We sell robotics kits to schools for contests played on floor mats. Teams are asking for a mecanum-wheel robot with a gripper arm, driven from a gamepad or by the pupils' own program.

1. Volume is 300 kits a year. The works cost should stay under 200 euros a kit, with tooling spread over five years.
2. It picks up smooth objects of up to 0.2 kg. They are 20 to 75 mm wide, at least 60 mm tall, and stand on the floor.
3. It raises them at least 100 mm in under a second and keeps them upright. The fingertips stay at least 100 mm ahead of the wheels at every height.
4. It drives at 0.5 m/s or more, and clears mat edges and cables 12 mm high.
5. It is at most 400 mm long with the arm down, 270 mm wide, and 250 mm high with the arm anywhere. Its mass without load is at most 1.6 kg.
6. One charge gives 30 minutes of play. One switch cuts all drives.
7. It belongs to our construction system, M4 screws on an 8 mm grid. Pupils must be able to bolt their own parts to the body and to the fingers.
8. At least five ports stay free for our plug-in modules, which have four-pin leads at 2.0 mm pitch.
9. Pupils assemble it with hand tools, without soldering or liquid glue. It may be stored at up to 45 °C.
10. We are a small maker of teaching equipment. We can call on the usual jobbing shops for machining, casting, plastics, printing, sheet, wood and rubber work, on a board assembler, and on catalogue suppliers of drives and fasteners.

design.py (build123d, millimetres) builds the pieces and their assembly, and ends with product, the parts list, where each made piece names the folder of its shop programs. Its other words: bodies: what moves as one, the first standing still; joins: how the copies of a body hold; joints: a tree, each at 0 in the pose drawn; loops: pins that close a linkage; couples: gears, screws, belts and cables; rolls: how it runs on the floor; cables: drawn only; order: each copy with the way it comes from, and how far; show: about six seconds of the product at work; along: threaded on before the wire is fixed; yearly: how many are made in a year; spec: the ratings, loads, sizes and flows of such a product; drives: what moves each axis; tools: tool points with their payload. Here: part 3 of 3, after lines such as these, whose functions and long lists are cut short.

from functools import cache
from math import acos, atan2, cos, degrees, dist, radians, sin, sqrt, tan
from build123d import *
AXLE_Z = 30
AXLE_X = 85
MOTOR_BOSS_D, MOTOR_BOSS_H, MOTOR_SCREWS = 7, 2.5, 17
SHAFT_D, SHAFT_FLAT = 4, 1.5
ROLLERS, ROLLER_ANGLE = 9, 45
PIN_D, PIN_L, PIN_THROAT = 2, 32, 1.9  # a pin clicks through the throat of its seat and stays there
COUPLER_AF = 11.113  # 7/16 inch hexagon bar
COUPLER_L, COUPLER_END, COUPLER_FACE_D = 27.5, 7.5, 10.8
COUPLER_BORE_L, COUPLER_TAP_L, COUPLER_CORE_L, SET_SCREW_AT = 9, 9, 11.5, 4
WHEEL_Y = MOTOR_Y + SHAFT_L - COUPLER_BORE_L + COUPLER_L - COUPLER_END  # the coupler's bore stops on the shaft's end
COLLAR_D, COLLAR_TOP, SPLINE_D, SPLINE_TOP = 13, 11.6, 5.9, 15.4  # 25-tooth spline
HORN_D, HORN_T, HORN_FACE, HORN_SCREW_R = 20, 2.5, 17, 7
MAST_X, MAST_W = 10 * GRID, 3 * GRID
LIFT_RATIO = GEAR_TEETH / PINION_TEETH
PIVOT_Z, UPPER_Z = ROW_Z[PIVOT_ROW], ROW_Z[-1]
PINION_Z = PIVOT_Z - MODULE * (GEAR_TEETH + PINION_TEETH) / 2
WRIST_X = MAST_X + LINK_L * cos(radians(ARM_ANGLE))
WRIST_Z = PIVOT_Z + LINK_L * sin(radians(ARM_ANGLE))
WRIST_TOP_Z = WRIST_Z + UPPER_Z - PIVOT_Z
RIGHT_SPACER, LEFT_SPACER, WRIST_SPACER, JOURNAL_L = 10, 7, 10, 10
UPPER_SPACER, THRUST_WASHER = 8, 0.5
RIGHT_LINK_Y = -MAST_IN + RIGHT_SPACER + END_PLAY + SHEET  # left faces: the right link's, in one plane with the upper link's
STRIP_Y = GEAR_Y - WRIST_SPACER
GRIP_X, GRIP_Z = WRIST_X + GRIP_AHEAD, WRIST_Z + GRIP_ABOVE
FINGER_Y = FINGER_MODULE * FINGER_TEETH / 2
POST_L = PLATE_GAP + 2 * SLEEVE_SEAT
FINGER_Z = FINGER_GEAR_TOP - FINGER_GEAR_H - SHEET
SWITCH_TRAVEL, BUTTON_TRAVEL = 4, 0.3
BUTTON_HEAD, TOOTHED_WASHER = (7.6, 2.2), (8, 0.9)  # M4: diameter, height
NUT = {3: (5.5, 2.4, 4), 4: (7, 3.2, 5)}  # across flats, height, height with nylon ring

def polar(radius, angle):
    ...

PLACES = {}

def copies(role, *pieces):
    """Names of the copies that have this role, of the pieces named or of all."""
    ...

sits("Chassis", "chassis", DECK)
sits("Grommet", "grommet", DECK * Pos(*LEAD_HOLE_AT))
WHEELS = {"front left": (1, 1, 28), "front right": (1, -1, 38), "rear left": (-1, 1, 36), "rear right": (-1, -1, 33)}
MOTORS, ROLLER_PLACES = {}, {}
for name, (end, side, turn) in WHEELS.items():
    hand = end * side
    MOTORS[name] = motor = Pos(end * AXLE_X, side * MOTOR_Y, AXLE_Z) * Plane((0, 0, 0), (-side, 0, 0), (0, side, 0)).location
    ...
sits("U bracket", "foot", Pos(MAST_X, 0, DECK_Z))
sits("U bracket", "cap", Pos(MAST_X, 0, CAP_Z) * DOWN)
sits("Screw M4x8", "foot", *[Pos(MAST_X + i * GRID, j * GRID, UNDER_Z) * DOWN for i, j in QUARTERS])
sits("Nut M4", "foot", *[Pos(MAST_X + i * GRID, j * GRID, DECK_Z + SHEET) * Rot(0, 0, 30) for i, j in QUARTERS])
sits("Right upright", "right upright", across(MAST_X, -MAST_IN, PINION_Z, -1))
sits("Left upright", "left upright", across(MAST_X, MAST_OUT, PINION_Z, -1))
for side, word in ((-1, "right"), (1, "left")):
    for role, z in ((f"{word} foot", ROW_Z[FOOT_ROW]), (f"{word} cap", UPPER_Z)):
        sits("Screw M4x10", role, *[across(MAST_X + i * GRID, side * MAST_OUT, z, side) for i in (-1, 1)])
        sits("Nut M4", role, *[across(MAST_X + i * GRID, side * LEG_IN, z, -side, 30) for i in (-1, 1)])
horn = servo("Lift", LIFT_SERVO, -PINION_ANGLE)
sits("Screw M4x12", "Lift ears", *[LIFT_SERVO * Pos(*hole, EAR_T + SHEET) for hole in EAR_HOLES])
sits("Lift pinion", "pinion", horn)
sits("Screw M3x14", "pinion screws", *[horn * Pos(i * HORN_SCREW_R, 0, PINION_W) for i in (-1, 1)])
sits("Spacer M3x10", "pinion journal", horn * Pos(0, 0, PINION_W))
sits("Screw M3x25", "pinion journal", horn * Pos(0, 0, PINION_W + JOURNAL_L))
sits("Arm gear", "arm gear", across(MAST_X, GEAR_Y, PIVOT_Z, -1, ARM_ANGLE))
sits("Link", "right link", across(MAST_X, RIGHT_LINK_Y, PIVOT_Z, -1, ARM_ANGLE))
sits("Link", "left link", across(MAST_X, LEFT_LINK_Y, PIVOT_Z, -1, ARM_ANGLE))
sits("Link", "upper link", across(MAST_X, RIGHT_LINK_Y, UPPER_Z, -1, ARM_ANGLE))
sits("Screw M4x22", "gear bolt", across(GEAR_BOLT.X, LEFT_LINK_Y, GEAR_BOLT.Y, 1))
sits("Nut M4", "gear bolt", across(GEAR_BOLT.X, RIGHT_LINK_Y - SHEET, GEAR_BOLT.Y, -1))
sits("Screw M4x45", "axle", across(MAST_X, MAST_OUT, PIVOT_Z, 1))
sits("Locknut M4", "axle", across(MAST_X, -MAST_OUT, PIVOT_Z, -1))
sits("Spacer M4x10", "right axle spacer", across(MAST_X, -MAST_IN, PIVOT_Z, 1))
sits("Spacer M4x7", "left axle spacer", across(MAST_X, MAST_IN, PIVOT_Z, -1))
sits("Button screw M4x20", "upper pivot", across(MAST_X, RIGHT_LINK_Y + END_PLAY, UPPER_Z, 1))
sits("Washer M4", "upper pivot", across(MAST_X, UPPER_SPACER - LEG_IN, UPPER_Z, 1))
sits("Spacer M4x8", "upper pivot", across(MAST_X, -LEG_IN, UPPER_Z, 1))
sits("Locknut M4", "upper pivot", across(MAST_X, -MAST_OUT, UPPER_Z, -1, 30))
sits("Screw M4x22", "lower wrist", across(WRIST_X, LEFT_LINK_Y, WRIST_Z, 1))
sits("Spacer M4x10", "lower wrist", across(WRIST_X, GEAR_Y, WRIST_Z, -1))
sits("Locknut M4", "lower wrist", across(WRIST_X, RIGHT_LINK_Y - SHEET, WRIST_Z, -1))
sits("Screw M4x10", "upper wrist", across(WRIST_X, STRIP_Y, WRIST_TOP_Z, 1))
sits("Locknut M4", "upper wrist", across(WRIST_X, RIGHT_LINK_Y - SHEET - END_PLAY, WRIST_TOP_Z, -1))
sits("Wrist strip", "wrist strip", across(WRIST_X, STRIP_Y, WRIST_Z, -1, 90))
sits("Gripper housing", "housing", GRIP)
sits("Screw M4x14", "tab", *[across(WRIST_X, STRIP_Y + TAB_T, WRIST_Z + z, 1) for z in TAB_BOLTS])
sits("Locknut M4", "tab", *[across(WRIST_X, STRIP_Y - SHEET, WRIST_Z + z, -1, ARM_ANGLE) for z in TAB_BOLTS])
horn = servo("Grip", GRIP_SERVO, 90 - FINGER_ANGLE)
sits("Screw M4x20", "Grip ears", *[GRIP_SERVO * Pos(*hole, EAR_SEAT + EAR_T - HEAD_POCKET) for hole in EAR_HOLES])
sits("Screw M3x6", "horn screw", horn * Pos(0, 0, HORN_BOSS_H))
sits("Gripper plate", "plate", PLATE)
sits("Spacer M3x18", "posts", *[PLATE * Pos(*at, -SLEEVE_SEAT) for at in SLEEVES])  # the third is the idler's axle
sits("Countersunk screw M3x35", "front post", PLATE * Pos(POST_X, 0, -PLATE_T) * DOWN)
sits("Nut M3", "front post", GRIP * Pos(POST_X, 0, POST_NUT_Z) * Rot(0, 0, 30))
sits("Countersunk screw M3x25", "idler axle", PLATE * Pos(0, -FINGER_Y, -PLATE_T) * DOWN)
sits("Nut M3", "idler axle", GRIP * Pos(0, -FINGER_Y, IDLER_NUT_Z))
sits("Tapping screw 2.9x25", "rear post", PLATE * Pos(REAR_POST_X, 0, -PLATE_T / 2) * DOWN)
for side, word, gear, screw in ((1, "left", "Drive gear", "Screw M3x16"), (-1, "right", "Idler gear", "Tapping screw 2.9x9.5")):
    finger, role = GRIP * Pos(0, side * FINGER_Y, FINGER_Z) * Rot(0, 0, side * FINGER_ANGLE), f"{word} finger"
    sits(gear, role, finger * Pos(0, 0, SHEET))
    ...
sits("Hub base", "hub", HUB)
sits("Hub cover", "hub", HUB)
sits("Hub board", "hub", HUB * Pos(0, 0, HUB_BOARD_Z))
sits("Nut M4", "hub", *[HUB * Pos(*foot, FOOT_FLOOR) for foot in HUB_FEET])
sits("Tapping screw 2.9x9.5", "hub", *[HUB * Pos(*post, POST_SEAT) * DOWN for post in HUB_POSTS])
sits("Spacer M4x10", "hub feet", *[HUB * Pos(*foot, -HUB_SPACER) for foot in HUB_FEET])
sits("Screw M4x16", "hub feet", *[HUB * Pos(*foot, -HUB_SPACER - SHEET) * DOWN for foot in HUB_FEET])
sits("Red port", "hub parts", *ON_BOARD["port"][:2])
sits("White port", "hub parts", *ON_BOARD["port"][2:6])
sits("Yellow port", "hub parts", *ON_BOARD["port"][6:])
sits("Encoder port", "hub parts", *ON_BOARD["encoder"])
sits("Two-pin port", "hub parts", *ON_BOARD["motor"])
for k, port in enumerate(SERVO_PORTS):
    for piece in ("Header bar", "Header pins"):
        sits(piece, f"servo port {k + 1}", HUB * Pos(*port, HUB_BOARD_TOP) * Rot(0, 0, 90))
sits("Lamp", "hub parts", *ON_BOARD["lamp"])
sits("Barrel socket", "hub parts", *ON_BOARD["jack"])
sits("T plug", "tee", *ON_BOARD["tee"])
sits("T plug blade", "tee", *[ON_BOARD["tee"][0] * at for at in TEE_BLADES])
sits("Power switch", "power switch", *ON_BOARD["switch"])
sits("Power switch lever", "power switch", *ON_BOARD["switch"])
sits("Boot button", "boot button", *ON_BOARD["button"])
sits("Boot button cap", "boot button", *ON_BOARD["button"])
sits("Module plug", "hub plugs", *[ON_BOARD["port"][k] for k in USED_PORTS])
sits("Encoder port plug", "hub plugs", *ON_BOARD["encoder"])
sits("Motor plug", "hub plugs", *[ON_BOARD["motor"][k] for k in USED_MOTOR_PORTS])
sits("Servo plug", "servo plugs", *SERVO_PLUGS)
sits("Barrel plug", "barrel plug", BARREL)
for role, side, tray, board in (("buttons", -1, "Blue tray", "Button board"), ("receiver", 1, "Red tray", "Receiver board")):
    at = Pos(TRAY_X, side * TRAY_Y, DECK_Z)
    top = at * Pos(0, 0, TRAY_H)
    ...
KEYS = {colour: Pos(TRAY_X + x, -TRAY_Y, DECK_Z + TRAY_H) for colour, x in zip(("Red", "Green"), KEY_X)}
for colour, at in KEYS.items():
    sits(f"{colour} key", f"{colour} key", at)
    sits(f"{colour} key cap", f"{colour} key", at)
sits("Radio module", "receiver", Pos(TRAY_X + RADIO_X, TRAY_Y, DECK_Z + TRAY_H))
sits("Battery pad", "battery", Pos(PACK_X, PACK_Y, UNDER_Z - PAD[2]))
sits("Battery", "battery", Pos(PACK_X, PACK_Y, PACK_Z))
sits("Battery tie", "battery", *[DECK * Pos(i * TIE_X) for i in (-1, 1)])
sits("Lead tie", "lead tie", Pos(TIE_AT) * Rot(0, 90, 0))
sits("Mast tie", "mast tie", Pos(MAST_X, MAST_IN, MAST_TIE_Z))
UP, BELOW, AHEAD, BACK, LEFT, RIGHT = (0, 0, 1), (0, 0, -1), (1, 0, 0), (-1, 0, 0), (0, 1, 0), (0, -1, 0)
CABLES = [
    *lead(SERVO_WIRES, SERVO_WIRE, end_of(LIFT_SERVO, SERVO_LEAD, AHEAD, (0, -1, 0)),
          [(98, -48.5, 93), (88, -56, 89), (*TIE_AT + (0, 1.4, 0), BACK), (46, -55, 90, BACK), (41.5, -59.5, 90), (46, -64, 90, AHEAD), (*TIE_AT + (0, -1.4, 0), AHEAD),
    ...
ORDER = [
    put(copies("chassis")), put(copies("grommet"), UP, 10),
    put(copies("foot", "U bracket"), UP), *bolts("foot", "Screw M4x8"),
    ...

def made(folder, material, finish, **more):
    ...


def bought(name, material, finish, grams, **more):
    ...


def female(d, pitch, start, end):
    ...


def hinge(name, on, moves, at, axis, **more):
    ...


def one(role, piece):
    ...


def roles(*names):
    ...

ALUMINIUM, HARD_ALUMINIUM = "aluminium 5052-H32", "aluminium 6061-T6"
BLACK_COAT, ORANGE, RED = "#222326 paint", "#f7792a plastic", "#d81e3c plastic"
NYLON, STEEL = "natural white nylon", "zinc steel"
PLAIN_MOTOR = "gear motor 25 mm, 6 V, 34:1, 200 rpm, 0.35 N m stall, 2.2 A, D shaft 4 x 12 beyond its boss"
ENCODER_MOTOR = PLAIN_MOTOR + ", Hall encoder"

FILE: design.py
SERVOS = {"Lift": ("hobby servo TD-8120MG, digital, 180 deg, 2 N m, 4.8 to 7.4 V, aluminium middle", "#d6242c paint"),
          "Grip": ("hobby servo 20 kg, digital, 180 deg, 2 N m, 4.8 to 7.4 V, aluminium middle", "#c4246e paint")}
FACE_THREADS = [female(3, 0.5, (0, j * MOTOR_SCREWS / 2, 0), (0, j * MOTOR_SCREWS / 2, -5.5)) for j in (-1, 1)]
KEY_NAME = "tactile switch 12 x 12, surface mount, with round {} cap, 2.6 N"
BOOT_NAME, SWITCH_NAME = "tactile switch 6 x 6, through-hole, with tall cap, 1.6 N", "slide switch SPDT, 12.7 x 6.6, 4 mm travel, 5 A"
TEE_NAME, HEADER_NAME = "T plug, male, for boards, 25 A", "pin header 1x3, 2.54 mm pitch, straight"
PORT_NAME = "Grove socket 4-pin 2.0 mm, upright, {}"
CONTROLS = {"power switch": ("Power switch lever", AHEAD, SWITCH_TRAVEL), "boot button": ("Boot button cap", BELOW, BUTTON_TRAVEL),
            **{f"{colour} key": (f"{colour} key cap", BELOW, BUTTON_TRAVEL) for colour in KEYS}}
SERVO_TORQUE, SERVO_SPEED, MOTOR_SPEED, MESH_EFFICIENCY = 2, 375, 1200, 0.9
LIFT_TORQUE = SERVO_TORQUE * LIFT_RATIO * MESH_EFFICIENCY

product = {
    "name": "Mecanum-wheel robot with gripper arm",
    "yearly": 300,
    "pieces": {
        **{name: made(name.lower().replace(" ", "_"), ALUMINIUM, BLACK_COAT) for name in ("Chassis", "U bracket", "Right upright", "Left upright", "Finger angle")},
        **{name: made(name.lower().replace(" ", "_"), HARD_ALUMINIUM, BLACK_COAT) for name in ("Link", "Wrist strip", "Finger")},
        **{name: made(name.lower().replace(" ", "_"), "PETG", ORANGE) for name in (
            "Arm gear", "Lift pinion", "Drive gear", "Idler gear", "Gripper housing", "Gripper plate")},
        "Rim A": made("rim_a", "ABS", RED),
        "Rim B": made("rim_b", "ABS", RED),
        "Wheel centre": made("wheel_centre", "ABS", "black plastic"),
        "Roller core": made("roller_core", "PA6", "black plastic"),
        "Roller tyre": made("roller_tyre", "TPE", "#2e3034 rubber"),
        "Finger pad": made("finger_pad", "TPE", "#2e3034 rubber"),
        "Coupler": made("coupler", "brass C360", "brass", threads=[
            female(3, 0.5, (0, 0, COUPLER_L), (0, 0, COUPLER_L - COUPLER_TAP_L)), female(3, 0.5, (0, COUPLER_AF / 2, SET_SCREW_AT), (0, SHAFT_D / 2, SET_SCREW_AT))]),
        "Hub cover": made("hub_cover", "ABS", "#26272a plastic"),
        "Hub base": made("hub_base", "ABS", "#26272a plastic"),
        "Blue tray": made("module_tray", "ABS", "#1e8fe0 plastic"),
        "Red tray": made("module_tray", "ABS", "#e0283c plastic"),
        "Hub board": made("hub_board", "FR4", "black"),
        "Button board": made("button_board", "FR4", "black"),
        "Receiver board": made("receiver_board", "FR4", "black"),
        "Battery pad": made("battery_pad", "foam", "black foam"),
        "Plain motor": bought(PLAIN_MOTOR, "steel", STEEL, 84, threads=FACE_THREADS),
        "Plain motor shaft": bought(PLAIN_MOTOR, "steel", "steel", 2),
        "Encoder motor": bought(ENCODER_MOTOR, "steel", STEEL, 84, threads=FACE_THREADS),
        "Encoder motor shaft": bought(ENCODER_MOTOR, "steel", "steel", 2),
        "Encoder board": bought(ENCODER_MOTOR, "FR4", "#14663c plastic", 2),
        "Encoder magnet": bought(ENCODER_MOTOR, "ferrite", "dark grey plastic", 0.6),
        "Encoder socket": bought(ENCODER_MOTOR, "pa66", "white plastic", 0.3),
        **{f"{name} servo {part}": entry for name, (title, colour) in SERVOS.items() for part, entry in (
            ("case", bought(title, "pa6, glass-filled", "#25272b plastic", 50)), ("middle", bought(title, "aluminium", colour, 7.5)),
            ("output", bought(title, "brass", "brass", 1.2, threads=[female(3, 0.5, (0, 0, SPLINE_TOP), (0, 0, SPLINE_TOP - 5.2))])))},

        "Servo horn": bought("servo disc horn 25T, 20 mm, four M3 on 14, centring boss 8", "aluminium", "aluminium", 2.2, threads=[
            female(3, 0.5, (*polar(HORN_SCREW_R, 90 * k), HORN_FACE), (*polar(HORN_SCREW_R, 90 * k), HORN_FACE - HORN_T)) for k in range(4)]),
        "Battery": bought("lithium-ion battery pack 2S, two 18650 power cells, 7.4 V 2500 mAh 15 A, with protection board and thermistor", "cells in pvc sleeve", "#1c74e0 plastic", 98),
        "Battery tie": bought("releasable cable tie 3.6 x 200, nylon, 180 N", "pa66", "black plastic", 0.9, flexible=True),
        **{name: bought("cable tie 2.5 x 100, nylon, 80 N", "pa66", "black plastic", 0.2, flexible=True) for name in ("Lead tie", "Mast tie")},
        **{f"{colour} port": bought(PORT_NAME.format(colour.lower()), "pa66", f"{shade} plastic", 0.3) for colour, shade in (
            ("Red", "#c0202c"), ("White", "white"), ("Yellow", "#e6d81e"))},
        "Encoder port": bought("JST XH socket 6-pin, upright, 3 A", "pa66", "white plastic", 0.7),
        "Two-pin port": bought("JST XH socket 2-pin, upright, 3 A", "pa66", "white plastic", 0.3),
        "Module socket": bought("Grove socket 4-pin 2.0 mm, side entry, surface mount", "pa66", "white plastic", 0.4),
        "Header bar": bought(HEADER_NAME, "pa6 or pbt, glass-filled", "black plastic", 0.06),
        "Header pins": bought(HEADER_NAME, "brass, gold flash", "gold", 0.12),
        "Barrel socket": bought("high-current barrel jack, 5.5 x 2.5, two tails, 15 A", "pbt", "black plastic", 1.8),
        "T plug": bought(TEE_NAME, "pa66", "#b8283c plastic", 1),
        "T plug blade": bought(TEE_NAME, "brass", "brass", 0.9),
        "Lamp": bought("LED 3 mm on a spacer, 2 V 5 mA", "epoxy", "white plastic", 0.15),
        "Power switch": bought(SWITCH_NAME, "steel", STEEL, 1.5),
        "Power switch lever": bought(SWITCH_NAME, "pom", "black plastic", 0.2),
        "Boot button": bought(BOOT_NAME, "pa6", "black plastic", 0.3),
        "Boot button cap": bought(BOOT_NAME, "pom", "#22c83c plastic", 0.3),
        **{f"{colour} key": bought(KEY_NAME.format(colour.lower()), "pa6", "black plastic", 0.9) for colour in KEYS},
        "Red key cap": bought(KEY_NAME.format("red"), "abs", "#dc1e28 plastic", 0.5),
        "Green key cap": bought(KEY_NAME.format("green"), "abs", "#1eaa28 plastic", 0.5),
        "Radio module": bought("ESP32-WROOM-32E radio module, 3.3 V", "FR4 and tinplate", "nickel", 2.5),
        "Module plug": bought("Grove plug 4-pin 2.0 mm, on its lead", "pa66", "white plastic", 1.5),
        "Encoder plug": bought("JST PH plug 6-pin, on the lead sold with the encoder motor", "pa66", "white plastic", 2),
        "Encoder port plug": bought("JST XH plug 6-pin, on its lead", "pa66", "white plastic", 2),
        "Motor plug": bought("JST XH plug 2-pin, on its lead", "pa66", "white plastic", 2),
        "Servo plug": bought("servo plug 3-pin 2.54 mm, on its lead", "pa66", "black plastic", 3),
        "Barrel plug": bought("high-current angled barrel plug 5.5 x 2.5, on the battery's lead, 15 A", "pvc", "black plastic", 6),
        "Grommet": bought("rubber grommet for a 20 mm hole, 20 x 15, 1.5 mm panel", "rubber", "black rubber", 1.9, flexible=True),
        "Toothed nut M4": bought("nut M4 with captive toothed washer, 7 across flats", "steel", STEEL, 1, threads=[
            female(4, 0.7, (0, 0, 0), (0, 0, TOOTHED_WASHER[1] + NUT[4][1]))]),
        "Roller pin": {"bought": f"ISO2338 {PIN_D}x{PIN_L}"},
        **{name: {"bought": f"{standard} {name.split()[-1]}", "finish": STEEL} for name in PLACES for start, standard in (
            ("Screw", "ISO7045"), ("Button screw", "ISO7380"), ("Countersunk", "ISO10642"), ("Set screw", "ISO4026"), ("Tapping", "TAPPING"), ("Nut", "ISO4032"),
            ("Locknut", "ISO10511")) if name.startswith(start)},
        **{f"Spacer M{d}x{length}": bought(f"round spacer M{d} x {length}, bore {bore}, outside {2 * d}, nylon", "pa6", NYLON, round(0.0025 * d * d * length, 2))
           for d, bore, lengths in ((3, 3.2, (JOURNAL_L, POST_L)), (4, 4.3, (LEFT_SPACER, RIGHT_SPACER))) for length in lengths},
        "Spacer M4x8": bought("round threaded spacer M4 x 8, outside 8, aluminium", "aluminium", "aluminium", 0.8, threads=[female(4, 0.7, (0, 0, 0), (0, 0, UPPER_SPACER))]),
        "Washer M4": bought("thin nylon washer, bore 4.3, outside 8, 0.5 thick", "pa6", NYLON, 0.02),
    },
    "bodies": {
        "frame": copies("chassis"),
        **{f"{name} wheel": roles(*[f"{name} {part}" for part in ("shaft", "coupler", "set screw", "inner rim", "outer rim", "centre", "rim screws", "wheel screw")],
                                  *[f"{name} roller {k + 1} pin" for k in range(ROLLERS)]) for name in WHEELS},
        **{role: copies(role) for role in ROLLER_PLACES},
        "pinion": roles("Lift output", "Lift horn", "pinion", "pinion screws", "pinion journal"),
        "arm": roles("arm gear", "left link", "right link", "gear bolt", "lower wrist"),
        "upper link": copies("upper link"),
        "gripper": roles("wrist strip", "housing", "tab", "Grip servo", "Grip ears", "plate", "posts", "front post", "rear post", "idler axle", "upper wrist"),
        "left finger": roles("Grip output", "Grip horn", "horn screw", "left finger"),
        "right finger": copies("right finger"),
        **{role: copies(role, piece) for role, (piece, *_) in CONTROLS.items()},
    },
    "joins": [
        *[[one(role, "Roller tyre"), one(role, "Roller core"), "overmould"] for role in ROLLER_PLACES],
        *[[name, "Hub board-1", "solder"] for name in copies("hub parts") + ["T plug blade-1", "T plug blade-2", "Power switch-1", "Boot button-1"]],
        *[[one(role, "Header pins"), "Hub board-1", "solder"] for role in PLACES["Header pins"]],
        *[[one(role, "Header pins"), one(role, "Header bar"), "press"] for role in PLACES["Header pins"]],
        *[[name, "Button board-1", "solder"] for name in ("Module socket-1", "Red key-1", "Green key-1")],
        *[[name, "Receiver board-1", "solder"] for name in ("Module socket-2", "Radio module-1")],
        ["Battery pad-1", "Battery-1", "glue"],
        *[[name, other, "tie"] for name in copies("battery", "Battery tie") for other in ("Battery-1", "Chassis-1")],
        ["Mast tie-1", "Left upright-1", "tie"],
        *[[plug, socket, "press"] for plug, socket in (
            ("Module plug-1", "White port-1"), ("Module plug-2", "White port-4"), ("Module plug-3", "Module socket-1"), ("Module plug-4", "Module socket-2"),
            ("Encoder plug-1", "Encoder socket-1"), ("Encoder plug-2", "Encoder socket-2"), ("Encoder port plug-1", "Encoder port-1"), ("Encoder port plug-2", "Encoder port-2"),
            ("Motor plug-1", "Two-pin port-2"), ("Motor plug-2", "Two-pin port-4"), ("Servo plug-1", "Header pins-1"), ("Servo plug-2", "Header pins-3"),
            ("Barrel plug-1", "Barrel socket-1"))],
    ],
    "joints": [
        hinge("lift", "frame", "arm", (MAST_X, 0, PIVOT_Z), RIGHT, range=[0, 67]),  # the servo's own travel ends 3 degrees before a link meets a nut
        hinge("lift pinion", "frame", "pinion", (MAST_X, 0, PINION_Z), RIGHT),
        hinge("upper pivot", "frame", "upper link", (MAST_X, RIGHT_LINK_Y, UPPER_Z), RIGHT),
        hinge("wrist", "arm", "gripper", (WRIST_X, 0, WRIST_Z), RIGHT),
        hinge("grip", "gripper", "left finger", (GRIP_X, FINGER_Y, GRIP_Z), UP, range=[-15, 32]),  # the tips touch at -13.5; the rest takes up the backlash
        hinge("idler", "gripper", "right finger", (GRIP_X, -FINGER_Y, GRIP_Z), UP),
        *[hinge(name, "frame", f"{name} wheel", (end * AXLE_X, side * WHEEL_Y, AXLE_Z), LEFT) for name, (end, side, _) in WHEELS.items()],
        *[hinge(role, f"{name} wheel", role, at.position, at.z_axis.direction) for role, (name, at) in ROLLER_PLACES.items()],
        *[{"name": role, "type": "slide", "on": "frame", "moves": role, "at": list(PLACES[piece][role][0].position), "axis": list(way), "range": [0, travel]}
          for role, (piece, way, travel) in CONTROLS.items()],
    ],
    "loops": [{"between": ["upper link", "gripper"], "at": [WRIST_X, STRIP_Y, WRIST_TOP_Z], "axis": list(RIGHT)}],
    "couples": [
        {"follows": "lift pinion", "drive": "lift", "ratio": -LIFT_RATIO, "between": ["Lift pinion-1", "Arm gear-1"]},
        {"follows": "idler", "drive": "grip", "ratio": -1, "between": ["Idler gear-1", "Drive gear-1"]},
    ],
    # A servo's rated torque is a third of its stall torque. At stall a tooth carries 167 N: 25 MPa in the solid PETG of the lift's pinion
    # (45 if one tooth's tip took it all), and less in the other gears. The hub reads the servos' current and backs a blocked servo off.
    # Both fingers share the grip's torque: 4.3 N at each tip when rated, 13 at stall. A smooth 0.2 kg needs 1.3 N m, held for a carry of some seconds.
    "drives": [
        {"joint": "lift", "by": ["Lift servo case-1", "Lift servo output-1"], "rated": round(LIFT_TORQUE / 3, 1), "peak": round(LIFT_TORQUE, 1), "speed": round(SERVO_SPEED / LIFT_RATIO)},
        {"joint": "grip", "by": ["Grip servo case-1", "Grip servo output-1"], "rated": 0.65, "peak": SERVO_TORQUE, "speed": SERVO_SPEED},
        *[{"joint": name, "by": [copies(f"{name} motor")[0], copies(f"{name} shaft")[0]], "rated": 0.1, "peak": 0.35, "speed": MOTOR_SPEED} for name in WHEELS],
    ],
    # With 0.2 kg held out level the rear wheels lift at 2.1 m/s2, so the hub ramps every start and stop at 1.5 m/s2.
    "rolls": {"along": list(AHEAD), "wheels": [[name, *[one(f"{name} roller {k + 1}", "Roller tyre") for k in range(ROLLERS)]] for name in WHEELS]},
    "tools": [{"on": "Finger-1", "at": [GRIP_X + 70, 0, GRIP_Z + FINGER_Z], "payload_kg": 0.2}],
    # Battery rail, 7.4 V (8.4 full), 15 A: pack, black lead, barrel plug, 15 A fuse, ideal diode, and a transistor that the slide switch works.
    #   It carries 13.3 A with all six drives stalled. The switch cuts every drive; there is no other stop.
    #   The T plug (15 A) and the white socket (3 A) are spare inlets, each behind a fuse and a diode of its own: their pins stay dead, and no pack charges another.
    #   Six DRV8251 bridges on this rail (4.1 A each, chopped at 2.2 A by their shunts; duty held to 6 V) feed the wheel motors through 3 A sockets:
    #   front left and right by the six-wire leads on E1 and E2, which also carry their Hall encoders; rear left and right by the two-wire leads on M2 and M4.
    # Servo rail, 6.2 V, 5 A: step-down converter and current monitor in the hub; gripper on S1 and lift on S3 by their three-wire leads, 2.4 A each at stall.
    # Logic rail, 3.3 V, 2 A: step-down converter in the hub; controller, inertial sensor, encoders, and by four-wire leads the button module and the gamepad receiver.
    "cables": CABLES,
    "order": ORDER,
    "show": [
        {"move": {"grip": 30}, "seconds": 0.6},
        {"move": {"roll": 120}, "seconds": 1.2},
        {"move": {"grip": -8}, "seconds": 0.7},
        {"move": {"lift": 62}, "seconds": 1.2},
        {"move": {"roll": 0}, "seconds": 1.2},
        {"move": {"lift": 0}, "seconds": 1.1},
        {"move": {"grip": 0}, "seconds": 0.4},
    ],
    "spec": {"grams": 1380, "volts": 7.4},
}
